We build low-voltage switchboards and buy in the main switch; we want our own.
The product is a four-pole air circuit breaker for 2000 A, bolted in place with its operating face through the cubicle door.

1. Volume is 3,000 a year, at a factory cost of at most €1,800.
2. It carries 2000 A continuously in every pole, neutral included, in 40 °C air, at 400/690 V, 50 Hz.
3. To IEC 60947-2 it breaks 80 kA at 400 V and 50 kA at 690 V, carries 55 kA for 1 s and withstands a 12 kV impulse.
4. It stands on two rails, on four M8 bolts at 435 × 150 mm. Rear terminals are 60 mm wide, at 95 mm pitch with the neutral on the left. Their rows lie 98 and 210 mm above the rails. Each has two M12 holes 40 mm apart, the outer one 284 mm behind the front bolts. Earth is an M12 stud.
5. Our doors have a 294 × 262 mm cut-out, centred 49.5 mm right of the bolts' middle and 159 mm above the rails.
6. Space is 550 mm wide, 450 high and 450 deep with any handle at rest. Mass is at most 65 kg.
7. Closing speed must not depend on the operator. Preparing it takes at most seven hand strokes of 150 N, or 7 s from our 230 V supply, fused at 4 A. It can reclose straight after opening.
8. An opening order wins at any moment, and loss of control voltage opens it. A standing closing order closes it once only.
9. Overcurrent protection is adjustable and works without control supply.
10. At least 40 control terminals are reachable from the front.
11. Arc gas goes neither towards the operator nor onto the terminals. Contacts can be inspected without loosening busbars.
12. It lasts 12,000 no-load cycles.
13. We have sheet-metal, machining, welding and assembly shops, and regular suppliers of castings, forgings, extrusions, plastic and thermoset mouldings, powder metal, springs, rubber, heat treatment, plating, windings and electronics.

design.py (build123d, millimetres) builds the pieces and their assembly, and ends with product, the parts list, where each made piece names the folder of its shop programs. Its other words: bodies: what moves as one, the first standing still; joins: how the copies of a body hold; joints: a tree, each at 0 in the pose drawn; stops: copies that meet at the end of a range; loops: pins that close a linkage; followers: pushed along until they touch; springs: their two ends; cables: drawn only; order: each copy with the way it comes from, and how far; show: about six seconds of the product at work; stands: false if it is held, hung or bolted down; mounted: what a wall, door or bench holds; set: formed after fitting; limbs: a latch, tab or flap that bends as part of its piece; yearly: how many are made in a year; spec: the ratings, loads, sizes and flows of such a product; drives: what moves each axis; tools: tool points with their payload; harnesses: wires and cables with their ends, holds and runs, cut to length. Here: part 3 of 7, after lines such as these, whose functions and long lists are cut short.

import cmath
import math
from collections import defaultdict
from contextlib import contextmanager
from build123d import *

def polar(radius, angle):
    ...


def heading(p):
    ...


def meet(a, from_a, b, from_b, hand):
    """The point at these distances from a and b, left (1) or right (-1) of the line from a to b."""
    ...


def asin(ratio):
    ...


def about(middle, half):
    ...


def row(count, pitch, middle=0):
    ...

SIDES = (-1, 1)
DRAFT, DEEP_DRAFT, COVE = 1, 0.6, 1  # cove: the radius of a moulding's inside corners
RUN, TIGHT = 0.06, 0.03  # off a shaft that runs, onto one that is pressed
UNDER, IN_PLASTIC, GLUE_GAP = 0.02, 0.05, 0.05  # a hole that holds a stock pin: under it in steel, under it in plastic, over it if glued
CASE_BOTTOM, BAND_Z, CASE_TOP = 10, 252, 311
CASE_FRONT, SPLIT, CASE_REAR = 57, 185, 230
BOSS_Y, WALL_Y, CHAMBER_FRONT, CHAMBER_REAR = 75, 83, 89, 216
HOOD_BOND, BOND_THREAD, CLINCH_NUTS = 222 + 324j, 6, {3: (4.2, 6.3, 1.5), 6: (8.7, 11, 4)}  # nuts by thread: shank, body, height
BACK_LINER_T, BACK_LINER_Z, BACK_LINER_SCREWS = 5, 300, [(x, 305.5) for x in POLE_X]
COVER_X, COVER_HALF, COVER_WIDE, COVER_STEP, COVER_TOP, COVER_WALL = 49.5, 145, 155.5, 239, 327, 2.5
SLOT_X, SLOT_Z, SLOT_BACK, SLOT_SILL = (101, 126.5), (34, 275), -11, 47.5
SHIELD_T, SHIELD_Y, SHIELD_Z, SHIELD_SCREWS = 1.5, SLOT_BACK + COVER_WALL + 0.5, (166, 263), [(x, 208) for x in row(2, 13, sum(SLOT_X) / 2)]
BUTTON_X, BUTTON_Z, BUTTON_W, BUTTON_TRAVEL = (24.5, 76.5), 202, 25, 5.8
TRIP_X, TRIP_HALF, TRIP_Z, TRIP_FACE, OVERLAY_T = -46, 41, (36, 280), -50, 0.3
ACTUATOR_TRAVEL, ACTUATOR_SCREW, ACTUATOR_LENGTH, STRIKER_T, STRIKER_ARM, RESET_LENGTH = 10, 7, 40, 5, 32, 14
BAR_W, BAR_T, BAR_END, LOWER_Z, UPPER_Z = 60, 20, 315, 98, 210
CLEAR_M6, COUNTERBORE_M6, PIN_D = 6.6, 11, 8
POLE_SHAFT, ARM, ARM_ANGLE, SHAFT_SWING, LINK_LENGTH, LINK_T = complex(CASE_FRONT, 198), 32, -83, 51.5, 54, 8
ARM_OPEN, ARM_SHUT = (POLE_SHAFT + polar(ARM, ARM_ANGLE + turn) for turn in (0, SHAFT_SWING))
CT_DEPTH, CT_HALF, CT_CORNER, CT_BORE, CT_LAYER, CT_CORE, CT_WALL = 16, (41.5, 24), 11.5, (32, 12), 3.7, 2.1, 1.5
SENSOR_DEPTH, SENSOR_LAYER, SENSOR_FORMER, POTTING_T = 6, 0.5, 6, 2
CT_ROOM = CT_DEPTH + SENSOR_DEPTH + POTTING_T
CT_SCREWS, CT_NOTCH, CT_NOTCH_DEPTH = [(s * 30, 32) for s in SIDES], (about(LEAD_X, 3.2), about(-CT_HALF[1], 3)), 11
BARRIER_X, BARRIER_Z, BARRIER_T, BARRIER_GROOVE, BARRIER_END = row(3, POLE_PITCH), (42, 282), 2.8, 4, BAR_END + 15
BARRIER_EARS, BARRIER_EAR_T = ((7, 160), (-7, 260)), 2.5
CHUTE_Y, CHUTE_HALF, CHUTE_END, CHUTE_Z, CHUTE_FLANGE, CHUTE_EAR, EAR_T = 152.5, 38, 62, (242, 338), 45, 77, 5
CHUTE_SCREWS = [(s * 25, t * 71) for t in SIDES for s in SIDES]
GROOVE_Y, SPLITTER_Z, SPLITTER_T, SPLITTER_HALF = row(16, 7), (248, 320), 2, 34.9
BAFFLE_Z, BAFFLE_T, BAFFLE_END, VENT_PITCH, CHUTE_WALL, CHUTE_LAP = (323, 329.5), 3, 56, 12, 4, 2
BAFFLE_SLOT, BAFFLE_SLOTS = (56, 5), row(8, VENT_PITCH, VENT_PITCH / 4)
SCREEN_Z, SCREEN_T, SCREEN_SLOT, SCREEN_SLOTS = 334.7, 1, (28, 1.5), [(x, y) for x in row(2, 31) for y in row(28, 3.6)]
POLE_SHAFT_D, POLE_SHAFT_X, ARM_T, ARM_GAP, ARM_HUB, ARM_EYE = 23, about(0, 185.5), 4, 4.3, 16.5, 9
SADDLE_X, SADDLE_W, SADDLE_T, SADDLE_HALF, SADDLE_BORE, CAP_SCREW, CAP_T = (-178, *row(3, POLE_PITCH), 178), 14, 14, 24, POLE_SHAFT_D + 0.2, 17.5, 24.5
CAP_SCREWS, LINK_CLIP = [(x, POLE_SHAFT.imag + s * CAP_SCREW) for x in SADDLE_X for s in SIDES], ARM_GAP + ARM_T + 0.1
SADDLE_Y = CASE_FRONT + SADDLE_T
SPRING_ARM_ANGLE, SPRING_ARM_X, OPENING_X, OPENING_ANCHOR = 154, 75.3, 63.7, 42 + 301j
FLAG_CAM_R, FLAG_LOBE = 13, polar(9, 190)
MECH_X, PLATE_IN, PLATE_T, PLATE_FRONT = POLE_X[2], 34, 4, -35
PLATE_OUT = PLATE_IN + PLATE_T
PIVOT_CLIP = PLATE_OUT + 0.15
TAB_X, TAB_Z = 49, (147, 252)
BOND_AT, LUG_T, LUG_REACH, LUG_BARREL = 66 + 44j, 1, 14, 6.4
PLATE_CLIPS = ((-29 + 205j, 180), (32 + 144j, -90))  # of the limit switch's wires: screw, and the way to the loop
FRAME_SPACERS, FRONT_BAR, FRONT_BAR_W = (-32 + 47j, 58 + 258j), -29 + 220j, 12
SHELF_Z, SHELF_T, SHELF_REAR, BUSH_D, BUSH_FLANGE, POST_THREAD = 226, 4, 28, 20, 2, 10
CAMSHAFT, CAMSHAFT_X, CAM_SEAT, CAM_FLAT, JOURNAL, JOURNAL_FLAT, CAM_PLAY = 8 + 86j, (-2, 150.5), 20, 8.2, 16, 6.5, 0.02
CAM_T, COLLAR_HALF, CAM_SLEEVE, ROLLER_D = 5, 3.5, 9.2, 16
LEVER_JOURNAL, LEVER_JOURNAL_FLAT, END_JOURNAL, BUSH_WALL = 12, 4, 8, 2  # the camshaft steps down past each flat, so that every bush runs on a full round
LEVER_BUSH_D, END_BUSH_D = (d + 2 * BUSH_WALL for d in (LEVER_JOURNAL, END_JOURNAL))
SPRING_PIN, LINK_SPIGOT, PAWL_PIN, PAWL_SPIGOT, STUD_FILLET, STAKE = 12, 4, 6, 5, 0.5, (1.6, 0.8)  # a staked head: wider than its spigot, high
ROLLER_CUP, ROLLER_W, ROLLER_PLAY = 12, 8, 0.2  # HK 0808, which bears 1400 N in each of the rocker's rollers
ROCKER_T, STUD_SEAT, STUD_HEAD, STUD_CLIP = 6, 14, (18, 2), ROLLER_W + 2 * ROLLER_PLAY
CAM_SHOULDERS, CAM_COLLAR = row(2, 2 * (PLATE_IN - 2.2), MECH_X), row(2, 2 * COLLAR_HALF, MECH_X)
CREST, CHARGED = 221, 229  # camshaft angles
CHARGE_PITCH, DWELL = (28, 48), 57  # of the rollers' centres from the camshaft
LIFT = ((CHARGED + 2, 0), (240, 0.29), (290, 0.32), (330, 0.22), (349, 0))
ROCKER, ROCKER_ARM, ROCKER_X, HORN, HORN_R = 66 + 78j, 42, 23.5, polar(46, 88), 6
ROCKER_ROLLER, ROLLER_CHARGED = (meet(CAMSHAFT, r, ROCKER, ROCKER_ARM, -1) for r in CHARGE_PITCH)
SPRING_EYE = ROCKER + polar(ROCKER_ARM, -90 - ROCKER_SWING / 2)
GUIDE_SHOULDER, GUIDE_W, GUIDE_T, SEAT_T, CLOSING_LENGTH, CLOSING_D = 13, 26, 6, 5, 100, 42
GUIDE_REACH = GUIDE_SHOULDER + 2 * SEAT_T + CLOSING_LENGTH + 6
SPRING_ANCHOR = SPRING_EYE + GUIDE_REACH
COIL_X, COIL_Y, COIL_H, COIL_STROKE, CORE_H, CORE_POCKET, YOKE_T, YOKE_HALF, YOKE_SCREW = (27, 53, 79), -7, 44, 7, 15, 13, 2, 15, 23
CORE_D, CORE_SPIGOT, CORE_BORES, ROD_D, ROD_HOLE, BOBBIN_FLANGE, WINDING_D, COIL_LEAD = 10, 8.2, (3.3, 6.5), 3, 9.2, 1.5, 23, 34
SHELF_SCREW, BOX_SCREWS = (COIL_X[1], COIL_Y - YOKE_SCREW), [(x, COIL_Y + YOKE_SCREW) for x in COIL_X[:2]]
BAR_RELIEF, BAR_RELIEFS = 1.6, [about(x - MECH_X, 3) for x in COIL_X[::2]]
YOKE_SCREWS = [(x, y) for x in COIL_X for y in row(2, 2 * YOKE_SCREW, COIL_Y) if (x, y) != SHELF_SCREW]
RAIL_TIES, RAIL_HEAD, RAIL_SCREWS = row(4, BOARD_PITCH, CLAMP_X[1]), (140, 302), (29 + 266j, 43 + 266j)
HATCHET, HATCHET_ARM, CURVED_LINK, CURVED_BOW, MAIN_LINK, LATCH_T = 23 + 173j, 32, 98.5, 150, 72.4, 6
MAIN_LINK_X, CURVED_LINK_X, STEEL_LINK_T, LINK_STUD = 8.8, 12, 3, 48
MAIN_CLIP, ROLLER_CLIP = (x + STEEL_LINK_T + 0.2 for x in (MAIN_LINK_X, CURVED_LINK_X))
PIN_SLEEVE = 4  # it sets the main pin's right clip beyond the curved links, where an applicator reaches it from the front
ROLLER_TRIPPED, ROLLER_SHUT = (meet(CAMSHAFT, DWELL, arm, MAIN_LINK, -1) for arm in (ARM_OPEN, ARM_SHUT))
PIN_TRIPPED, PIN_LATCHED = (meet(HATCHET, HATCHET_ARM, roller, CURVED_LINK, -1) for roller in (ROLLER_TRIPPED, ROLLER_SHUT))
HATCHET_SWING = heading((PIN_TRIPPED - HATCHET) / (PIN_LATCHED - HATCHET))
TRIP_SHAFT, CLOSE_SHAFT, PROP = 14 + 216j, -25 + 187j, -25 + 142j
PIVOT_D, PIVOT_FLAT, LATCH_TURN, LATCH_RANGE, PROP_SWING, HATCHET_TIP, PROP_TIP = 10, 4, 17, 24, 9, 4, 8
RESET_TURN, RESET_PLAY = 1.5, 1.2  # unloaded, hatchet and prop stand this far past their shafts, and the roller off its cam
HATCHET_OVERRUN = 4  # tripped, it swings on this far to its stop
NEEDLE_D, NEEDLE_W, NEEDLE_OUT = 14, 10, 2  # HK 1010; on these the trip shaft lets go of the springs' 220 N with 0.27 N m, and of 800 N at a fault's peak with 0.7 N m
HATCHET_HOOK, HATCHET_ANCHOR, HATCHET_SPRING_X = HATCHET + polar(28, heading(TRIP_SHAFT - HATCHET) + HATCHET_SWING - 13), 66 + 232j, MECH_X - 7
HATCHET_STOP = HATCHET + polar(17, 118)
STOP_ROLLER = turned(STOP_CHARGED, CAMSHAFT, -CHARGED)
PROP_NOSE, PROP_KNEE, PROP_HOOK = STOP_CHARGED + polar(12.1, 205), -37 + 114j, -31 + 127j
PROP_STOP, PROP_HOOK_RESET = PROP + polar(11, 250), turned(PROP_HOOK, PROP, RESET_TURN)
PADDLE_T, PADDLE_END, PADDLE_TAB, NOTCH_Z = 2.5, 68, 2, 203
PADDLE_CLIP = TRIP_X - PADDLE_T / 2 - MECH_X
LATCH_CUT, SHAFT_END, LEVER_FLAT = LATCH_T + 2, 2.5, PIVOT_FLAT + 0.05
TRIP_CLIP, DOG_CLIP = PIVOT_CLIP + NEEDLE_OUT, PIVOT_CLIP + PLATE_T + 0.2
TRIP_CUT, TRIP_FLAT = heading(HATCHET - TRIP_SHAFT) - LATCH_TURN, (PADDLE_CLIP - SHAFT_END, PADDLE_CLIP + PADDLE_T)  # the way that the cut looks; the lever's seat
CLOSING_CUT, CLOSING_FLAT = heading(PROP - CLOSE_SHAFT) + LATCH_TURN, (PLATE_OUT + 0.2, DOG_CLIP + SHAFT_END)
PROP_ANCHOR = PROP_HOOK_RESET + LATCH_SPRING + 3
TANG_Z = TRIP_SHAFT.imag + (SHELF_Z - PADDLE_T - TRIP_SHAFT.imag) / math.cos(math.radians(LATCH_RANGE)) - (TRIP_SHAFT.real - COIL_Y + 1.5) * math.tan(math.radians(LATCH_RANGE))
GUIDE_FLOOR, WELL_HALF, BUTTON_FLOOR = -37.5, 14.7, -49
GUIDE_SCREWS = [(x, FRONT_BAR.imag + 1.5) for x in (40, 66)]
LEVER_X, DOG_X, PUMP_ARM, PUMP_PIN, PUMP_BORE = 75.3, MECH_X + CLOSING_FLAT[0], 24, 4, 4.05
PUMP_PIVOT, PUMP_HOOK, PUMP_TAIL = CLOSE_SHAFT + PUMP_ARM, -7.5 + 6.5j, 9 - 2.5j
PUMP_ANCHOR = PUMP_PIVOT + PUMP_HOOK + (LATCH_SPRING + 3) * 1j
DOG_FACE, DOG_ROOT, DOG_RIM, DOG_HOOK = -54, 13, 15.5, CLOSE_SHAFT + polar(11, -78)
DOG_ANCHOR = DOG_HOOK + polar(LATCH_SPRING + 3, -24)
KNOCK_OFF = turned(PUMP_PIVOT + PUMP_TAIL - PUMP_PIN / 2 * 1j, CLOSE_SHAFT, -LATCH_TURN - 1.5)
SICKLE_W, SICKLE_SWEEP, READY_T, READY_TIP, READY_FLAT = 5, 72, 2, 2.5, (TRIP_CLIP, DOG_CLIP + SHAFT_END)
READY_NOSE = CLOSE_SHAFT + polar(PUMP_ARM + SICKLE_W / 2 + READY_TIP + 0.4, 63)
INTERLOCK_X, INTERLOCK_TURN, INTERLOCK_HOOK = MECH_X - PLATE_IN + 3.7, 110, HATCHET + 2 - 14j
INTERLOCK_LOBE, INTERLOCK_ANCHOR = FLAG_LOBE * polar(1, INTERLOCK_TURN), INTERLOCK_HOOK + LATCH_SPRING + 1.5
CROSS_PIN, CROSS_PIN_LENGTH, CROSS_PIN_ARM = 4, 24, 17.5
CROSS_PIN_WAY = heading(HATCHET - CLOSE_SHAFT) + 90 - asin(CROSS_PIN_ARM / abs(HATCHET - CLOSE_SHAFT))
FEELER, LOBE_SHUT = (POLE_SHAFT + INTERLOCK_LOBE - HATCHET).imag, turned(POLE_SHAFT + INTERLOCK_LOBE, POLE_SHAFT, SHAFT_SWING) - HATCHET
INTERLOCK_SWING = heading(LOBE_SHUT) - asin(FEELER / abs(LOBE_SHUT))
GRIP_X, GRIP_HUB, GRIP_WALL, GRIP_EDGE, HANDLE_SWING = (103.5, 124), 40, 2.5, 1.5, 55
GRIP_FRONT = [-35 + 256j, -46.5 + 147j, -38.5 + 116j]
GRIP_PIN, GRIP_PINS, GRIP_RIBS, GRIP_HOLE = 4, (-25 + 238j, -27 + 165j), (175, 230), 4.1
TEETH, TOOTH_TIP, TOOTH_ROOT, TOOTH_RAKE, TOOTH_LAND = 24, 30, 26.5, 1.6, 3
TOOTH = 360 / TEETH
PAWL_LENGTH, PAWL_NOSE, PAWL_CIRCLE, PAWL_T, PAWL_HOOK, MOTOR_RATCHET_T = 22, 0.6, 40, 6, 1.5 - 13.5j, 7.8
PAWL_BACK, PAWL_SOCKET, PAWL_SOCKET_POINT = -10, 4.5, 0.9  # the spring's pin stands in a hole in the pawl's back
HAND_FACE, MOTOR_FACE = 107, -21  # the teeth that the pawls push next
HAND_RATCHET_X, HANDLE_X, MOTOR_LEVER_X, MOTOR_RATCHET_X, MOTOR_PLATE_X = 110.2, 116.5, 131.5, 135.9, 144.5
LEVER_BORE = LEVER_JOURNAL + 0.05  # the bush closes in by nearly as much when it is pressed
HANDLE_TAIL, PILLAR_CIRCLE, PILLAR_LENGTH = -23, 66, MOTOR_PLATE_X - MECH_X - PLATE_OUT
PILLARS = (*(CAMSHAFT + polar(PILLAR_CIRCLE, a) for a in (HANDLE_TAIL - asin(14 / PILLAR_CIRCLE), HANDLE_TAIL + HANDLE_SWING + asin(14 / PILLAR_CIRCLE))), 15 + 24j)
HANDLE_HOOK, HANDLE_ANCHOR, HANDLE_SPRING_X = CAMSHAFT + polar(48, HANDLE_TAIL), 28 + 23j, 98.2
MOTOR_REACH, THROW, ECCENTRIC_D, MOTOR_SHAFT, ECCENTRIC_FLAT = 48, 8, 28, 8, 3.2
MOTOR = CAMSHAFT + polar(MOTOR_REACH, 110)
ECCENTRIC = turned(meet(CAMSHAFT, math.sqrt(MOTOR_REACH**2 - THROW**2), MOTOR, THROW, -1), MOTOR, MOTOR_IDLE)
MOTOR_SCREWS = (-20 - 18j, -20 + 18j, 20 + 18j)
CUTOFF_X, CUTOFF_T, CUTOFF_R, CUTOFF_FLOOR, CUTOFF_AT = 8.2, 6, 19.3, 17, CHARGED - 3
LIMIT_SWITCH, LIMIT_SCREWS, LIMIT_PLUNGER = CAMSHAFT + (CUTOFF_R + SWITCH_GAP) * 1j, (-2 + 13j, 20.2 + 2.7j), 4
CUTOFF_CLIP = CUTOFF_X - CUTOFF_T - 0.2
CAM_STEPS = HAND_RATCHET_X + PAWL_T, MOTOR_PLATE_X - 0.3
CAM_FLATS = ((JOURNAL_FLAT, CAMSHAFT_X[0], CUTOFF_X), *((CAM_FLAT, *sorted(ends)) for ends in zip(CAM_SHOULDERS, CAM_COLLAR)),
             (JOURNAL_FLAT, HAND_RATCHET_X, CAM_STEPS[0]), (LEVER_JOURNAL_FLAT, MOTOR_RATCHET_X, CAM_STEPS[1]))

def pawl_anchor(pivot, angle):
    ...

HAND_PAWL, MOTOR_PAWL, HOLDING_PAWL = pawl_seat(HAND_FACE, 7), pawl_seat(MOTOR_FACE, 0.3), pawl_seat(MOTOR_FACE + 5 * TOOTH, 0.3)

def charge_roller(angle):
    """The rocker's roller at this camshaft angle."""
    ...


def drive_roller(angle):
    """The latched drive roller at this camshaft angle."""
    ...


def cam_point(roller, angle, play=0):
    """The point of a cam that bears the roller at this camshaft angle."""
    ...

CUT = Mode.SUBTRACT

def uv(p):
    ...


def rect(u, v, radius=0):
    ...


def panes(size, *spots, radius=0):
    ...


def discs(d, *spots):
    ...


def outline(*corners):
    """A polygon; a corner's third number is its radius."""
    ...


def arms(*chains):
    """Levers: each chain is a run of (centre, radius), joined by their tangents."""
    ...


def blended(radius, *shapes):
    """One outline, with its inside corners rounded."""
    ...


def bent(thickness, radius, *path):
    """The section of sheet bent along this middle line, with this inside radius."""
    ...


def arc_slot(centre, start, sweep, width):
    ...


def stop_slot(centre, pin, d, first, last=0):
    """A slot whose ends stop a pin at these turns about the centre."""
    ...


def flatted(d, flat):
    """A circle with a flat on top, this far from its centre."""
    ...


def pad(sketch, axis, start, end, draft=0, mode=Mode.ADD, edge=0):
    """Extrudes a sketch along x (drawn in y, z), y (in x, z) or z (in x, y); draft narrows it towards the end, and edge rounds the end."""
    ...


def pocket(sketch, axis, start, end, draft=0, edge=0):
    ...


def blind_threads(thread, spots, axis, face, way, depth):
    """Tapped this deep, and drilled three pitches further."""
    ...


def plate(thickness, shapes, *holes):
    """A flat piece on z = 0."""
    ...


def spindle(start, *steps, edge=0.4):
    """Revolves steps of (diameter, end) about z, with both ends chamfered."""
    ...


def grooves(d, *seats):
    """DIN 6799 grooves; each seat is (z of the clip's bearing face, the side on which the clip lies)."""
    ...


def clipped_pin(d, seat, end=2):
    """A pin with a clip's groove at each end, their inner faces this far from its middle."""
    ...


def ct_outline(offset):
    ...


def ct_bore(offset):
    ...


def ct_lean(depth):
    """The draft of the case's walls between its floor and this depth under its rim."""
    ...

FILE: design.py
def make_ct_case():
    """A ring-shaped cup: floor and sleeve are one, so no seam lies between the bar and the windings."""
    with BuildPart() as case:
        pad(ct_outline(ct_lean(0) + CT_WALL - 0.1), "y", 0, -CT_ROOM - CT_WALL, DEEP_DRAFT, edge=COVE + CT_WALL)
        pocket(ct_outline(ct_lean(0)), "y", 0, -CT_ROOM, DEEP_DRAFT, COVE)
        pad(ct_bore(-GLUE_GAP), "y", -CT_ROOM, 0, DEEP_DRAFT)
        pocket(panes((BAR_W + 0.9, BAR_T + 0.9)), "y", -CT_ROOM - CT_WALL, 0, DEEP_DRAFT)
        pocket(rect(*CT_NOTCH), "y", 0, -CT_NOTCH_DEPTH, 2 * DRAFT, COVE)  # for the leads
    return case.part


def make_ct_potting():
    with BuildPart() as resin:
        pad(ct_outline(ct_lean(0)), "z", 0, POTTING_T, DEEP_DRAFT)
        pocket(ct_bore(-ct_lean(POTTING_T)), "z", POTTING_T, 0, DEEP_DRAFT)
    return resin.part


def make_ct_cover():
    with BuildPart() as cover:
        pad(rect(about(0, 45.5), (-51, 38), 4), "y", 0, COVER_WALL, DRAFT)
        pocket(panes((BAR_W + 0.8, BAR_T + 0.8)), "y", COVER_WALL, 0, DEEP_DRAFT)
        pocket(discs(3.9, *CT_SCREWS), "y", 0, COVER_WALL)
    return cover.part


def make_phase_barrier():
    """It stands in a groove between two poles' bars and reaches up to the back liner; a slotted ear on each side takes a screw."""
    low, high = BARRIER_Z[0] + 0.5, BARRIER_Z[1] - 0.5
    front, face, top = CASE_REAR - BARRIER_GROOVE + 0.2, CASE_REAR + 0.2, BACK_LINER_Z - 0.3
    with BuildPart() as barrier:
        pad(outline((front, low, 1), (BARRIER_END, low, 15), (BARRIER_END, top, 15), (face, top, 1), (face, high, 0.5), (front, high, 1)), "x", *about(0, BARRIER_T / 2))
        for x, z in BARRIER_EARS:
            s = math.copysign(1, x)
            pad(rect((CASE_REAR, CASE_REAR + BARRIER_EAR_T), about(z, 7), 0.8), "x", s * BARRIER_T / 2, x + s * 4.5, DEEP_DRAFT)
            pocket(arms([(complex(x, z), 1.9), (complex(x + s * 6, z), 2.1)]), "y", CASE_REAR, CASE_REAR + BARRIER_EAR_T)
    return barrier.part


# ---- Arc chutes ----

def make_chute_half():
    """Drawn along z from its flange, which shuts the chamber's mouth all round; a slide forms the inside. The two halves lap at each end."""
    lean, inside, end = CHUTE_HALF * math.tan(math.radians(DRAFT)), CHUTE_HALF - 6, CHUTE_END - CHUTE_WALL
    lap = end + 1.6
    with BuildPart() as half:
        for z in CHUTE_Z:
            pad(rect(about(0, CHUTE_HALF), about(0, CHUTE_END), 3), "z", CASE_TOP, z, DEEP_DRAFT)
        pad(rect(about(0, CHUTE_FLANGE), about(0, CHUTE_EAR), 4), "z", CASE_TOP, CASE_TOP + EAR_T, DRAFT)
        pocket(outline((0, -80), (0, -lap - 0.1), (CHUTE_LAP + 0.1, -lap - 0.1), (CHUTE_LAP + 0.1, -end), (inside, lean - end), (inside, end - lean),
                       (-CHUTE_LAP, end), (-CHUTE_LAP, lap), (0, lap), (0, 80), (-50, 80), (-50, -80)), "z", *CHUTE_Z)
        pocket(panes((SPLITTER_T + 0.2, SPLITTER_Z[1] - SPLITTER_Z[0] + 0.2), *((y, sum(SPLITTER_Z) / 2 + 0.1) for y in GROOVE_Y)), "x", inside, SPLITTER_HALF + 0.1)
        for z, thickness in (*((z, BAFFLE_T) for z in BAFFLE_Z), (SCREEN_Z, SCREEN_T)):
            pocket(rect(about(0, BAFFLE_END + 0.1), (z, z + thickness + 0.2)), "x", inside, SPLITTER_HALF + 0.1)
        pocket(discs(5.5, *CHUTE_SCREWS), "z", CASE_TOP + EAR_T, CASE_TOP, DEEP_DRAFT)
    return half.part


def make_splitter():
    low, high = SPLITTER_Z
    notch = [(22, low, 1), (16, low + 18, 6), (2, low + 38, 3)]
    return plate(SPLITTER_T, [outline((SPLITTER_HALF, high, 1), (SPLITTER_HALF, low, 1), *notch, (2, low + 48, 1.5), (-2, low + 48, 1.5),
                                      *((-x, z, r) for x, z, r in notch[::-1]), (-SPLITTER_HALF, low, 1), (-SPLITTER_HALF, high, 1))])


def make_front_runner():
    with BuildPart() as runner:
        pad(rect(about(0, SPLITTER_HALF), SPLITTER_Z, 1), "y", *about(0, SPLITTER_T / 2))
        pad(bent(SPLITTER_T, SPLITTER_T, (0, SPLITTER_Z[0]), (0, 243), (14, 238)), "x", -22, 22)
    return runner.part


def make_baffle():
    """The upper one lies end for end, so that their slots are staggered."""
    with BuildPart() as baffle:
        pad(panes((2 * SPLITTER_HALF, 2 * BAFFLE_END)), "z", 0, BAFFLE_T)
        with BuildSketch(), Locations(*((0, y) for y in BAFFLE_SLOTS)):
            SlotOverall(*BAFFLE_SLOT)
        extrude(amount=BAFFLE_T, mode=CUT)
    return baffle.part


def make_chute_screen():
    """Its narrow slots cool and de-ionise the gas before it leaves the chute."""
    return plate(SCREEN_T, [panes((2 * SPLITTER_HALF, 2 * BAFFLE_END), radius=1)], panes(SCREEN_SLOT, *SCREEN_SLOTS, radius=0.5))


def make_chute_lid():
    seat = CASE_TOP + EAR_T
    with BuildPart() as lid:
        pad(rect(about(0, CHUTE_HALF + 4), about(0, CHUTE_END + 4), 4), "z", seat, CHUTE_Z[1] + 4, DRAFT)
        pad(rect(about(0, CHUTE_FLANGE), about(0, CHUTE_EAR), 4), "z", seat, seat + EAR_T, DRAFT)
        pocket(rect(about(0, CHUTE_HALF + 0.5), about(0, CHUTE_END + 0.5)), "z", seat, CHUTE_Z[1] + 0.3, DRAFT)
        pocket(panes((56, 5), *((0, y) for y in row(8, VENT_PITCH))), "z", CHUTE_Z[1] + 4, CHUTE_Z[1], DRAFT)
        pocket(discs(5.5, *CHUTE_SCREWS), "z", seat, seat + EAR_T)
    return lid.part


# ---- Pole shaft ----

def make_pole_shaft():
    with BuildPart() as shaft:
        spindle(POLE_SHAFT_X[0], (POLE_SHAFT_D - RUN, POLE_SHAFT_X[1]), edge=1)
    return shaft.part


def make_pole_arm():
    return plate(ARM_T, [arms([(0j, ARM_HUB), (ARM + 0j, ARM_EYE)])], discs(POLE_SHAFT_D), discs(PIN_D, ARM))


def make_flag_cam():
    return plate(ARM_T, [arms([(0j, FLAG_CAM_R + 1.5), (FLAG_LOBE, FLAG_CAM_R)])], discs(POLE_SHAFT_D))


def bearing_half(back):
    """Saddle and cap float on their screws, and line up on the shaft as these are tightened."""
    with BuildPart() as half:
        pad(outline((0, -SADDLE_HALF), (back, -SADDLE_HALF, 1.5), (back, SADDLE_HALF, 1.5), (0, SADDLE_HALF)), "x", *about(0, SADDLE_W / 2))
        pocket(discs(SADDLE_BORE), "x", -SADDLE_W, SADDLE_W)
        pocket(discs(CLEAR_M6, *((0, s * CAP_SCREW) for s in SIDES)), "y", back, 0)
    return half.part


def make_shaft_saddle():
    return bearing_half(SADDLE_T)


def make_shaft_cap():
    """It bears up to 1.6 kN while the breaker is closed, and 10 kN at the peak of a fault."""
    return bearing_half(-CAP_T)


def make_link_pin():
    return clipped_pin(PIN_D, LINK_CLIP)


def make_main_pin():
    seats = (-MAIN_CLIP, MAIN_CLIP + PIN_SLEEVE)
    with BuildPart() as pin:
        spindle(seats[0] - 2, (PIN_D - RUN, seats[1] + 2))
        grooves(PIN_D, *zip(seats, SIDES))
    return pin.part


def make_pin_sleeve():
    return ring(12, PIN_D + 0.1, PIN_SLEEVE)


# ---- Mechanism frame ----

def side_plate(s):
    """What both plates share; x = 0 is the inner face and s the outward side."""
    slot, top, rear = SHELF_Z + SHELF_T + 0.1, OPENING_ANCHOR.imag + 10, SADDLE_Y - 0.5
    across = ("x", 0, s * PLATE_T)
    shape = outline((-41, 38, 5), (5, 38, 3), (5, 15, 5), (40, 15, 5), (55, 23, 5), (197, 23, 6), (197, 51, 6), (81, 51, 5), (81, 126, 2), (73, 126, 2),
                    (73, 163), (rear, 166), (rear, 228), (73, 231), (73, 268, 5), (48, top, 5), (22, top, 5), (22, slot), (SHELF_REAR + 0.2, slot), (SHELF_REAR + 0.2, SHELF_Z), (PLATE_FRONT, SHELF_Z),
                    (PLATE_FRONT, 135, 2), (-41, 131, 2))
    pad(shape, *across)
    middle, flange = s * PLATE_T / 2, WALL_Y - PLATE_T / 2
    for z in TAB_Z:
        pad(bent(PLATE_T, PLATE_T, (middle, 70), (middle, flange), (s * 26, flange)), "z", *about(z, 11))
        pocket(discs(6.6, (s * (TAB_X - PLATE_IN), z)), "y", WALL_Y - PLATE_T, WALL_Y)
    pocket(arms([(POLE_SHAFT, POLE_SHAFT_D / 2 + 0.5), (POLE_SHAFT + 30, POLE_SHAFT_D / 2 + 0.5)]), *across)
    pocket(discs(BUSH_D, CAMSHAFT), *across)
    pocket(discs(NEEDLE_D - UNDER, TRIP_SHAFT), *across)
    pocket(discs(PIVOT_D, ROCKER, HATCHET, PROP, CLOSE_SHAFT, SPRING_ANCHOR), *across)
    pocket(discs(13, ARM_OPEN), *across)  # the main pin and its sleeve go in through here
    pocket(discs(8, OPENING_ANCHOR), *across)
    pocket(discs(6.6, FRONT_BAR, *FRAME_SPACERS), *across)
    pocket(stop_slot(HATCHET, HATCHET_STOP, PIN_D + UNDER, -HATCHET_SWING - RESET_TURN, HATCHET_OVERRUN), *across)

def make_left_plate():
    with BuildPart() as left:
        side_plate(-1)
        # The paddle's notch; the tang holds its spring and stops it
        pocket(rect((-19, 3), (NOTCH_Z, SHELF_Z)) - rect(about(COIL_Y, 1.5), (NOTCH_Z, TANG_Z)), "x", 0, -PLATE_T)
        pocket(discs(3, INTERLOCK_ANCHOR, *(LIMIT_SWITCH + p for p in LIMIT_SCREWS), *(p for p, _ in PLATE_CLIPS)), "x", 0, -PLATE_T)
        pocket(discs(5, HATCHET_ANCHOR), "x", 0, -PLATE_T)
        pocket(discs(BOND_THREAD, BOND_AT), "x", 0, -PLATE_T)
        pocket(stop_slot(PROP, PROP_STOP, CROSS_PIN, -PROP_SWING, RESET_TURN), "x", 0, -PLATE_T)
    return left.part


def make_right_plate():
    with BuildPart() as right:
        side_plate(1)
        pocket(discs(6.6, *PILLARS), "x", 0, PLATE_T)
        pocket(discs(3, PROP_ANCHOR, PUMP_ANCHOR, DOG_ANCHOR, *RAIL_SCREWS), "x", 0, PLATE_T)
        pocket(discs(5, HANDLE_ANCHOR), "x", 0, PLATE_T)
        pocket(discs(PUMP_PIN - UNDER, KNOCK_OFF), "x", 0, PLATE_T)
        for pin, d in ((DOG_HOOK, 3), (PUMP_PIVOT, PUMP_PIN)):
            pocket(stop_slot(CLOSE_SHAFT, pin, d, -LATCH_RANGE), "x", 0, PLATE_T)
        pocket(arc_slot(PROP, PROP_HOOK_RESET, -PROP_SWING - RESET_TURN, 4.5), "x", 0, PLATE_T)  # the pin of the prop's spring passes clear
    return right.part


def tapped_post(length):
    with BuildPart() as post:
        spindle(0, (12, length))
        blind_threads(6, [0], "z", 0, 1, POST_THREAD)
        blind_threads(6, [0], "z", length, -1, POST_THREAD)
    return post.part


def make_frame_spacer():
    return tapped_post(2 * PLATE_IN)


def make_motor_pillar():
    return tapped_post(PILLAR_LENGTH)


def make_front_bar():
    """Ties the plates, and carries the shelf and the button guide."""
    with BuildPart() as bar:
        Box(2 * PLATE_IN, FRONT_BAR_W, FRONT_BAR_W)
        for s in SIDES:
            blind_threads(6, [0], "x", s * PLATE_IN, -s, POST_THREAD)
        for span in BAR_RELIEFS:  # under the tips of the yokes' screws
            pocket(rect(span, about(0, FRONT_BAR_W)), "z", FRONT_BAR_W / 2, FRONT_BAR_W / 2 - BAR_RELIEF)
        pocket(discs(4, (SHELF_SCREW[0] - MECH_X, SHELF_SCREW[1] - FRONT_BAR.real)), "z", -FRONT_BAR_W, FRONT_BAR_W)
        pocket(discs(4, *((x - MECH_X, z - FRONT_BAR.imag) for x, z in GUIDE_SCREWS)), "y", -FRONT_BAR_W, FRONT_BAR_W)
    return bar.part


def make_coil_shelf():
    """Its apron carries the slot's shield."""
    left, edge, apron, root = MECH_X - PLATE_OUT, 92, SHIELD_Y + SHIELD_T + SHELF_T / 2, 3.5
    shape = outline((left, PLATE_FRONT, 1.5), (edge, PLATE_FRONT, 1.5), (edge, root, 2), (SLOT_X[1], root), (SLOT_X[1], 17.5, 2), (edge, 17.5, 2), (edge, SHELF_REAR, 1.5), (left, SHELF_REAR, 1.5))
    with BuildPart() as shelf:
        pad(shape, "z", 0, SHELF_T)
        pad(bent(SHELF_T, SHELF_T, (root, SHELF_T / 2), (apron, SHELF_T / 2), (apron, -26)), "x", *SLOT_X)
        pocket(discs(4, *((x, z - SHELF_Z) for x, z in SHIELD_SCREWS)), "y", *about(apron, SHELF_T / 2))
        for holes in (discs(CORE_SPIGOT, *((x, COIL_Y) for x in COIL_X)), discs(4, *YOKE_SCREWS), discs(4.5, SHELF_SCREW)):
            pocket(holes, "z", 0, SHELF_T)
    return shelf.part


def make_slot_shield():
    """It shuts the cover's slot behind the handle, and keeps a finger from the releases and the relay. Its step lets the mechanism's screw by."""
    left, right, (low, high), step = SLOT_X[0], SLOT_X[1] + COVER_WALL, SHIELD_Z, TAB_Z[1] - 8
    shape = outline((left, low, 2), (right, low, 2), (right, high, 2), (left + 2, high, 2), (left + 2, step, 2), (left, step - 4, 2))
    return plate(SHIELD_T, [shape], discs(4.5, *SHIELD_SCREWS))


# ---- Camshaft, rocker and closing spring ----

def make_camshaft():
    """z is the product's x. Its flats all look one way, and set the phase of its cams and wheels."""
    seat, journal = CAM_SEAT - CAM_PLAY, JOURNAL - RUN
    with BuildPart() as shaft:
        spindle(CAMSHAFT_X[0], (journal, CAM_SHOULDERS[0]), (seat, CAM_COLLAR[0]), (24, CAM_COLLAR[1]), (seat, CAM_SHOULDERS[1]),
                (journal, CAM_STEPS[0]), (LEVER_JOURNAL - RUN, CAM_STEPS[1]), (END_JOURNAL - RUN, CAMSHAFT_X[1]))
        grooves(JOURNAL, (CUTOFF_CLIP, -1))
        for flat, start, end in CAM_FLATS:
            pocket(rect((-12, 12), (flat - CAM_PLAY, 12)), "z", start, end)
    return shaft.part


def make_charging_cam():
    """Its fall runs out smoothly into the rise, so that what a closing leaves over goes back into the spring without a blow."""
    with BuildSketch() as cam:
        with BuildLine():
            for first, last in ((0, CREST), (CREST, 360)):
                Spline(*(uv(cam_point(charge_roller, (first + (last - first) * k / 56) % 360)) for k in range(57)))
        make_face()
    return plate(CAM_T, [cam.sketch], flatted(CAM_SEAT, CAM_FLAT))


def make_drive_cam():
    """A lift, a dwell that holds the poles shut through a recharge, and a notch into which the roller resets."""
    play = 0.05
    lift = [cam_point(drive_roller, angle, play) for angle in range(LIFT[0][0], LIFT[-1][0] + 1, 2)]
    rim, seat = DWELL - ROLLER_D / 2 - play, (drive_roller(CHARGED) - CAMSHAFT) * polar(1, -CHARGED)
    beak = polar(rim, heading(ROLLER_SHUT - CAMSHAFT) - CHARGED - 4)
    throat = seat + polar(ROLLER_D / 2 + 2 * RESET_PLAY, heading(seat) + 60)
    with BuildSketch() as cam:
        with BuildLine():
            Spline(*map(uv, lift))
            ThreePointArc(uv(lift[-1]), uv(-beak), uv(beak))
            Line(uv(beak), uv(throat))
            ThreePointArc(uv(throat), uv(seat + polar(ROLLER_D / 2 + 1.5 * RESET_PLAY, heading(seat) + 120)), uv(lift[0]))
        make_face()
    return plate(CAM_T, [blended(6, cam.sketch)], flatted(CAM_SEAT, CAM_FLAT), discs(PIN_D - UNDER, STOP_ROLLER - CAMSHAFT))


def ring(outside, bore, length):
    return plate(length, [discs(outside)], discs(bore))


def make_cam_sleeve():
    return ring(25, CAM_SEAT + 0.1, CAM_SLEEVE)


def make_roller():
    return ring(ROLLER_D, PIN_D + 0.05, CAM_T)


def make_charge_roller():
    return ring(ROLLER_D, ROLLER_CUP - UNDER, ROLLER_W)


def make_drive_roller():
    return ring(ROLLER_D, PIN_D, 2 * (COLLAR_HALF + CAM_T))


def make_cutoff_cam():
    """The switch's plunger drops off its edge between the crest and the charged stop; a ramp presses it again on closing."""
    edge = 90 - CUTOFF_AT + asin(LIMIT_PLUNGER / 2 / CUTOFF_R)
    notch = [polar(CUTOFF_R + 5, edge), (*uv(polar(CUTOFF_FLOOR, edge)), COVE / 2), (*uv(polar(CUTOFF_FLOOR, edge - 18)), 3), polar(CUTOFF_R + 5, edge - 55)]
    with BuildPart() as cam:
        pad(discs(2 * CUTOFF_R), "z", 0, 3)
        pocket(outline(*notch), "z", 0, 3)
        pad(discs(JOURNAL + 5), "z", 3, CUTOFF_T)
        pocket(flatted(JOURNAL + 0.15, JOURNAL_FLAT + 0.08), "z", 0, CUTOFF_T)
    return cam.part


def make_rocker_plate():
    roller, eye = ROCKER_ROLLER - ROCKER, SPRING_EYE - ROCKER
    shape = arms([(0j, 11), (roller, 12.5)], [(roller, 13), (eye, 10.5)], [(eye, 11), (0j, 10.5)], [(0j, 9), (HORN, HORN_R)])
    return plate(ROCKER_T, [blended(4, shape, outline(0j, roller, eye))], discs(PIVOT_D, 0, eye), discs(STUD_SEAT, roller))


def stud(head, shank, length, spigot, staked):
    """Its shoulder is z = 0; the spigot is pressed through a plate below, and its end is staked over."""
    d, (wider, high) = spigot + TIGHT, STAKE
    end = [-PLATE_T - high, (d + wider, -PLATE_T)] if staked else [-PLATE_T - round(high * (1 + wider / d) ** 2, 1)]
    with BuildPart() as part:
        spindle(*end, (d, 0), (shank, length), (head, length + 1.5), edge=0.3)
        fillet(part.edges().filter_by(GeomType.CIRCLE).group_by(Axis.Z)[-3].sort_by(SortBy.RADIUS)[0], STUD_FILLET)
    return part.part


def make_roller_stud():
    """Pressed through the rocker's plate up to its head; the plate's inner face is z = 0."""
    head, height = STUD_HEAD
    with BuildPart() as part:
        spindle(-ROCKER_T - height, (head, -ROCKER_T), (STUD_SEAT + TIGHT, ROLLER_PLAY), (PIN_D, STUD_CLIP + 2))
        grooves(PIN_D, (STUD_CLIP, 1))
    return part.part


def shouldered_pin(half, spigot, length):
    with BuildPart() as pin:
        spindle(-half - length, (spigot, -half), (SPRING_PIN - RUN, half), (spigot, half + length))
    return pin.part


def make_rocker_pin():
    return shouldered_pin(ROCKER_X, PIVOT_D + TIGHT, ROCKER_T)


def make_anchor_pin():
    return shouldered_pin(PLATE_IN - 0.1, PIVOT_D - RUN, PLATE_T)


def make_pivot_shaft():
    return clipped_pin(PIVOT_D, PIVOT_CLIP, SHAFT_END)


def make_spring_guide():
    """Its eye turns on the anchor pin; the rocker's pin runs in its slot, whose floor is eased for the pin's arc."""
    half, end = GUIDE_W / 2, GUIDE_REACH + 13
    shape = outline((0, -11), (GUIDE_SHOULDER - 6, -19, 2), (GUIDE_SHOULDER, -19), (GUIDE_SHOULDER, -half), (end, -half, 5),
                    (end, half, 5), (GUIDE_SHOULDER, half), (GUIDE_SHOULDER, 19), (GUIDE_SHOULDER - 6, 19, 2), (0, 11))
    return plate(GUIDE_T, [shape, discs(22)], discs(SPRING_PIN), arms([(GUIDE_REACH - 22 + 0.7j, 6.7), (GUIDE_REACH + 0.7j, 6.7)]))


def make_spring_seat():
    return plate(SEAT_T, [discs(CLOSING_D + 1)], panes((GUIDE_T + 0.2, GUIDE_W + 0.4)))


# ---- Latches and linkage ----

def latch_finger(pivot, shaft, sense, tip, turn=0):
    """A finger whose tip, this wide, lands on a half-shaft when it swings in this sense, and clears the turned flat by 0.3."""
    way, reach, face = polar(1, heading(shaft - pivot) + turn), abs(shaft - pivot) - 0.3, PIVOT_D / 2 + 0.1
    corners = [(0, -8), (reach - 9, face), *((math.sqrt(reach**2 - v**2), v) for v in (face, face + tip)), (reach / 2, 10.5), (0, 8)]
    return outline(*(complex(u, -sense * v) * way for u, v in corners))


def make_hatchet():
    eye, stop, hook = (p - HATCHET for p in (PIN_TRIPPED, HATCHET_STOP, HATCHET_HOOK))
    shapes = [arms([(eye, 7.5), (0j, 10), (stop, 8), (hook, 3)]), latch_finger(HATCHET, TRIP_SHAFT, 1, HATCHET_TIP, HATCHET_SWING)]
    return plate(LATCH_T, [blended(3, *shapes)], discs(PIVOT_D), discs(PIN_D, eye, stop), discs(3, hook))


def make_hatchet_pin():
    """Pressed through the hatchet; its ends stop it in the slots of both plates."""
    with BuildPart() as pin:
        spindle(0.5 - PLATE_OUT, (PIN_D + UNDER, PLATE_OUT - 0.5))
    return pin.part


def make_link_sleeve():
    return ring(12, PIN_D + 0.1, CURVED_LINK_X - LATCH_T / 2 - 0.2)


def make_curved_link():
    """It bows round the flags' hubs."""
    bow = meet(0j, CURVED_BOW, CURVED_LINK + 0j, CURVED_BOW, 1)
    return plate(STEEL_LINK_T, [arc_slot(bow, 0j, 2 * asin(CURVED_LINK / 2 / CURVED_BOW), 15)], discs(PIN_D, 0, CURVED_LINK))


def make_main_link():
    return plate(STEEL_LINK_T, [blended(4, discs(15, 0, MAIN_LINK), rect((0, MAIN_LINK), (-6, 6)))], discs(PIN_D, 0, MAIN_LINK), discs(LINK_SPIGOT, LINK_STUD))


def make_link_stud():
    """It makes one stiff strut of the two main links."""
    with BuildPart() as part:
        spindle(-MAIN_LINK_X - STEEL_LINK_T, (LINK_SPIGOT + TIGHT, -MAIN_LINK_X), (7, MAIN_LINK_X), (LINK_SPIGOT + TIGHT, MAIN_LINK_X + STEEL_LINK_T), edge=0.3)
    return part.part


def make_roller_pin():
    return clipped_pin(PIN_D, ROLLER_CLIP)


def make_closing_prop():
    """While it is swung aside, the closing shaft's flat rests on its broad tip."""
    shapes = [arms([(0j, 9), (PROP_KNEE - PROP, 4.5)], [(PROP_KNEE - PROP, 4.5), (PROP_NOSE - PROP, 4)]), latch_finger(PROP, CLOSE_SHAFT, -1, PROP_TIP)]
    return plate(LATCH_T, [blended(4, *shapes)], discs(PIVOT_D), discs(3, PROP_HOOK - PROP), discs(CROSS_PIN, PROP_STOP - PROP))


def make_prop_sleeve():
    return ring(13, PIVOT_D + 0.1, PLATE_IN - LATCH_T / 2 - 0.2)


def make_rocker_sleeve():
    return ring(13.5, PIVOT_D + 0.1, PLATE_IN - ROCKER_X - ROCKER_T - 0.2)


def half_shaft(clips, towards, *flats):
    """A pivot shaft cut to half its section at the latch, on the side that looks this way, with a flat for each lever."""
    spindle(clips[0] - SHAFT_END, (PIVOT_D - RUN, clips[-1] + SHAFT_END))
    grooves(PIVOT_D, *((z, math.copysign(1, z)) for z in clips))
    pocket(outline(*(p * polar(1, towards) for p in (-6j, 6 - 6j, 6 + 6j, 6j))), "z", *about(0, LATCH_CUT / 2))
    for flat in flats:
        pocket(rect((-6, 6), (LEVER_FLAT, 6)), "z", *flat)


def make_trip_shaft():
    with BuildPart() as shaft:
        half_shaft((PADDLE_CLIP, -TRIP_CLIP, DOG_CLIP), TRIP_CUT, TRIP_FLAT, READY_FLAT)
    return shaft.part


def make_closing_shaft():
    with BuildPart() as shaft:
        half_shaft((-PIVOT_CLIP, DOG_CLIP), CLOSING_CUT, CLOSING_FLAT)
        with BuildSketch(Plane((0, 0, INTERLOCK_X - MECH_X), z_dir=uv(polar(1, CROSS_PIN_WAY)))):
            Circle(CROSS_PIN / 2)
        extrude(amount=PIVOT_D, both=True, mode=CUT)
    return shaft.part


def make_closing_lever():
    """Loose on the closing shaft. The green button pushes its upright arm, and the coil the level one, which carries the pawl."""
    shapes = [discs(18), discs(10, PUMP_ARM), outline((-4, -4), (PUMP_ARM, -4), (PUMP_ARM, 4), (4, 4), (4, 20, 2), (-4, 20, 2))]
    return plate(LATCH_T, [blended(2, *shapes)], discs(PIVOT_D), discs(PUMP_PIN, PUMP_ARM))


def make_closing_dog():
    """Keyed to the closing shaft. It springs back under the lifted pawl, which rides on its rim until button and coil let go."""
    way = polar(1, DOG_FACE)
    back = polar(30, DOG_FACE - 50), -6j * way
    rest, tooth = outline(6j * way, polar(30, DOG_FACE + 8), *back) & discs(2 * DOG_ROOT), outline(0, 30 * way, *back) & discs(2 * DOG_RIM)
    return plate(PLATE_T, [blended(2, discs(18), blended(PAWL_NOSE - 0.1, rest, tooth))], flatted(PIVOT_D, PIVOT_FLAT + 0.08), discs(3, DOG_HOOK - CLOSE_SHAFT))


def make_anti_pump_pawl():
    """Once the prop is free its tail meets a pin, which lifts its nose off the dog: an order that stands closes only once. Its sickle lies under the ready lever all through the stroke."""
    way = polar(1, DOG_FACE)
    nose = (DOG_ROOT + 0.05 + 0.6j) * way - PUMP_ARM
    finger = outline((*uv(nose), PAWL_NOSE), (*uv(nose + 4 * way), 1), 4 * way, nose + 19j * way)
    tail = rect((0, PUMP_TAIL.real + 3.5), about(0, PUMP_TAIL.imag), 1)
    sickle, ear = arc_slot(-PUMP_ARM + 0j, 0j, SICKLE_SWEEP, SICKLE_W), arms([(0j, 4), (PUMP_HOOK, 4.5)])
    return plate(PLATE_T, [blended(1, discs(10), finger, tail), blended(1, sickle, ear)], discs(PUMP_BORE), discs(3, PUMP_HOOK))


def make_ready_lever():
    """Keyed to the trip shaft. Before that has turned far enough to free the hatchet, its nose has lifted the anti-pump pawl clear of the closing dog."""
    return plate(READY_T, [arms([(0j, 8.5), (READY_NOSE - TRIP_SHAFT, READY_TIP)])], flatted(PIVOT_D, PIVOT_FLAT + 0.08))


def make_interlock_lever():
    """The pole shaft's cam lets its finger drop behind the closing shaft's cross pin, whose push runs through its pivot. The finger bows round the hatchet's pin."""
    pin = CLOSE_SHAFT + polar(CROSS_PIN_ARM, CROSS_PIN_WAY) - HATCHET
    reach, top, hook = abs(pin) - CROSS_PIN / 2 - 0.8, FEELER - FLAG_CAM_R - 0.05, INTERLOCK_HOOK - HATCHET
    finger = outline(*(p * polar(1, heading(pin) - INTERLOCK_SWING) for p in (7j, 20 + 9j, reach + 1.5j, reach - 4j, 30 - 4j, 21 + 1.5j, 1.5j)))
    shape = blended(3, discs(18), finger, outline((0, top), (50, top), (50, top - 3.2, 1.5), (0, top - 8.5)), rect((hook.real - 6, hook.real), (hook.imag - 3.5, 0), 1))
    return plate(STEEL_LINK_T, [shape], discs(PIVOT_D), discs(2, hook - 2.8))


def make_trip_paddle():
    """Drawn about the trip shaft. The releases push its bridge, the red button its tab, the actuator its left horn."""
    top = SHELF_Z - TRIP_SHAFT.imag - PADDLE_T / 2
    front, rear = about(COIL_Y - TRIP_SHAFT.real, 6)
    tab, below = PADDLE_TAB - TRIP_SHAFT.real + PADDLE_T / 2, top - 1.5 * PADDLE_T - 1
    with BuildPart() as paddle:
        pad(bent(PADDLE_T, PADDLE_T, (TRIP_X, -8), (TRIP_X, top), (PADDLE_END, top), (PADDLE_END, -8)), "y", front, rear)
        pad(bent(PADDLE_T, PADDLE_T, (rear - 1, top), (tab, top), (tab, -20)), "x", *about(BUTTON_X[0], 5))
        for x in (TRIP_X, PADDLE_END):
            pad(rect((front, 0), (-8, below)) + discs(17), "x", *about(x, PADDLE_T / 2))
        pad(rect((-4, 4), (0, STRIKER_ARM + 6), 2), "x", *about(TRIP_X, PADDLE_T / 2))
        pocket(flatted(PIVOT_D + 0.05, PIVOT_FLAT + 0.15), "x", *about(TRIP_X, PADDLE_T))
        pocket(discs(PIVOT_D + 0.2), "x", *about(PADDLE_END, PADDLE_T))
    return paddle.part


# ---- Handle, ratchets and motor drive ----

def grip_rim(inset):
    """The grip's open back, from below."""
    return [(1 + inset, inset - GRIP_HUB), (1 + inset, 45), (inset - 21, 79), (inset - 22, (GRIP_FRONT[0] - CAMSHAFT).imag - inset + 0.4)]


def grip_section(inset):
    """The side view of the grip about the camshaft, or of the room inside it."""
    top, knee, waist = (p - CAMSHAFT + inset for p in GRIP_FRONT)
    hub, top = GRIP_HUB - inset, top - inset * 1j
    with BuildSketch(mode=Mode.PRIVATE) as section:
        with BuildLine():
            Polyline((0, -hub), *grip_rim(inset), uv(top), uv(knee), uv(waist))
            Spline(uv(waist), (-hub, 0), tangents=(uv(waist - knee), (0, -1)))
            CenterArc((0, 0), hub, 180, 90)
        make_face()
    return section.sketch


def grip_body(inset, radius):
    half, lean = (GRIP_X[1] - GRIP_X[0]) / 2 - inset, 60 * math.tan(math.radians(DEEP_DRAFT))
    with BuildPart(mode=Mode.PRIVATE) as body:
        pad(grip_section(inset), "z", -half - 1, half + 1)
        pad(outline((5, -half), (5, half), (-55, half - lean), (-55, lean - half)), "y", -50, 180, mode=Mode.INTERSECT)
        fillet([edge for edge in body.edges() if abs(edge.center().Z) > 1 and edge.center().X < min(x for x, _ in grip_rim(0))], radius)
    return body.part


def grip_room():
    """The inside of the grip: slotted ribs straddle the lever, and a notch its bush."""
    lever = HANDLE_X - sum(GRIP_X) / 2
    with BuildPart(mode=Mode.PRIVATE) as room:
        add(grip_body(GRIP_WALL, COVE))
        for z in GRIP_RIBS:
            for span in ((-12, lever), (lever + PLATE_T, 12)):
                pocket(rect(about(z - CAMSHAFT.imag, 0.9), span), "x", -55, -28 - 8 * (span[0] > 0), DEEP_DRAFT)
        pad(arms([(0j, 11.5), (10 + 0j, 12)]), "z", -12, 12)
    return room.part


def make_handle_grip():
    with BuildPart() as grip:
        add(grip_body(0, GRIP_EDGE))
        add(grip_room(), mode=CUT)
        pocket(discs(GRIP_HOLE, *(p - CAMSHAFT for p in GRIP_PINS)), "z", -12, 12)
    return grip.part


def make_handle_lever():
    """. Its tail stops on two of the motor's pillars."""
    top, knee = (p - CAMSHAFT for p in GRIP_PINS)
    pivot, anchor = HAND_PAWL[0] - CAMSHAFT, pawl_anchor(*HAND_PAWL) - CAMSHAFT
    shape = arms([(0j, 19), (knee, 11)], [(knee, 10.5), (top, 7)], [(0j, 18), (pivot, 7)], [(0j, 17), (anchor, 5)])
    tail = outline(*(p * polar(1, HANDLE_TAIL) for p in (-8j, PILLAR_CIRCLE + 2 - 8j, PILLAR_CIRCLE + 2 + 8j, 8j)))
    return plate(PLATE_T, [blended(2, shape, tail)], discs(LEVER_BUSH_D), discs(PAWL_SPIGOT, pivot), discs(5, HANDLE_HOOK - CAMSHAFT), discs(3, anchor), discs(GRIP_PIN - UNDER, top, knee))


def ratchet(thickness, face, missing, bore):
    """. The teeth that would reach the pawl after a full charge are left out."""
    last, corners = CHARGED // int(TOOTH) - missing, []
    for k in range(TEETH):
        angle = face - k * TOOTH
        if not last < k <= last + missing:
            corners += [polar(TOOTH_TIP, angle + TOOTH_LAND), polar(TOOTH_TIP, angle + TOOTH_RAKE)]
        corners.append((*uv(polar(TOOTH_ROOT, angle)), PAWL_NOSE - 0.1))
    return plate(thickness, [outline(*corners)], bore)


def make_hand_ratchet():
    return ratchet(PAWL_T, HAND_FACE, 3, flatted(JOURNAL, JOURNAL_FLAT))


def make_motor_ratchet():
    return ratchet(MOTOR_RATCHET_T, MOTOR_FACE, 1, flatted(LEVER_JOURNAL, LEVER_JOURNAL_FLAT))


def make_pawl():
    """Its nose lies flat on a tooth's face, which is raked to draw it in."""
    way, half = 56, 31
    apex = PAWL_LENGTH + polar(PAWL_NOSE / math.sin(math.radians(half)), way)
    nose = (*uv(apex - polar(11, way - half)), 4), (*uv(apex), PAWL_NOSE), (*uv(apex - polar(6.5, way + half)), 1)
    shape = outline((3, 4), *nose, (12, -8.5, 4), (5, PAWL_BACK, 2), (-3, PAWL_BACK, 2), (-4, 0))
    with BuildPart() as pawl:
        add(plate(PAWL_T, [shape, discs(11)], discs(PAWL_PIN)))
        pocket(discs(3, (PAWL_HOOK.real, PAWL_T / 2)), "y", PAWL_BACK, PAWL_BACK + PAWL_SOCKET)
        with Locations(Location((PAWL_HOOK.real, PAWL_BACK + PAWL_SOCKET, PAWL_T / 2), (-90, 0, 0))):
            Cone(1.5, 0, PAWL_SOCKET_POINT, align=(Align.CENTER, Align.CENTER, Align.MIN), mode=CUT)
    return pawl.part


def make_pawl_stud(staked=True):
    return stud(9, PAWL_PIN - RUN, PAWL_T + 0.6, PAWL_SPIGOT, staked)


def make_motor_lever():
    """. Its hardened fork straddles the eccentric."""
    way, half = polar(1, heading(ECCENTRIC - CAMSHAFT)), ECCENTRIC_D / 2 + 0.1
    pivot, anchor = MOTOR_PAWL[0] - CAMSHAFT, pawl_anchor(*MOTOR_PAWL) - CAMSHAFT
    fork = outline(*(p * way for p in (-13j, 30 - 21j, 61 - 21j, 61 + 21j, 30 + 21j, 13j)))
    mouth = arms([((MOTOR_REACH - THROW - 1) * way, half), (70 * way, half)])
    return plate(PLATE_T, [blended(3, fork, arms([(0j, 16), (pivot, 7)], [(0j, 15), (anchor, 5)]))], mouth, discs(LEVER_BUSH_D), discs(PAWL_SPIGOT, pivot), discs(3, anchor))


def make_eccentric():
    return plate(PLATE_T, [discs(ECCENTRIC_D, -THROW * 1j)], flatted(MOTOR_SHAFT + 2 * RUN, ECCENTRIC_FLAT + RUN))


def make_lever_bush():
    """. It is pressed into the handle's lever; the motor's lever has a bush of its own, and doesn't drag the handle along."""
    end = MOTOR_LEVER_X - BUSH_FLANGE - HANDLE_X - 0.3
    with BuildPart() as bush:
        spindle(0, (LEVER_BUSH_D + 2 * TIGHT, PLATE_T), (LEVER_BUSH_D + 2.5, end))
        pocket(discs(LEVER_BORE), "z", 0, end)
    return bush.part

def make_motor_plate():
    shape = outline((-38, 100, 5), (-38, 158, 5), (22, 158, 5), (66, 137, 5), (72, 43, 5), (19, 15, 5), (5, 15, 5), (5, 50, 5))
    return plate(PLATE_T, [shape], discs(END_BUSH_D, CAMSHAFT), discs(14, MOTOR), discs(6.6, *PILLARS), discs(5.5, *(MOTOR + p for p in MOTOR_SCREWS)),
                 discs(PAWL_SPIGOT, HOLDING_PAWL[0]), discs(3, pawl_anchor(*HOLDING_PAWL)))


# ---- Buttons and flags ----

def make_button():
    """Its face rolls over at top and bottom and is hollow under the finger."""
    half, back = BUTTON_W / 2, GUIDE_FLOOR - BUTTON_TRAVEL
    with BuildPart() as button:
        pad(rect(about(0, half), about(0, half), 1), "y", back, -55, DEEP_DRAFT)
        with BuildSketch(Plane.YZ):
            with BuildLine():
                Spline((-51, half), (-53.4, 7.5), (-51.7, 0), (-53.4, -7.5), (-51, -half))
                Polyline((-51, -half), (-56, -half), (-56, half), (-51, half))
            make_face()
        extrude(amount=half, both=True, mode=CUT)
        pocket(rect(about(0, half - 2), about(0, half - 2), 1.5), "y", back, BUTTON_FLOOR, DRAFT, COVE)
        for s in SIDES:
            pocket(rect(about(0, half - 2), (s * 5.3, s * (half - 2)), 1.5), "y", back, BUTTON_FLOOR - 1.7, DRAFT, COVE)
        pad(discs(7.5), "y", BUTTON_FLOOR, back - 0.5, DRAFT)
        pocket(discs(4 + GLUE_GAP), "y", back, BUTTON_FLOOR)
    return button.part


def push_rod(end):
    with BuildPart() as rod:
        spindle(BUTTON_FLOOR, (4, end), edge=0.5)
        grooves(4, (PLATE_FRONT, 1))
    return rod.part


def make_opening_rod():
    return push_rod(PADDLE_TAB - 2)


def make_closing_rod():
    return push_rod(CLOSE_SHAFT.real - 4.2)
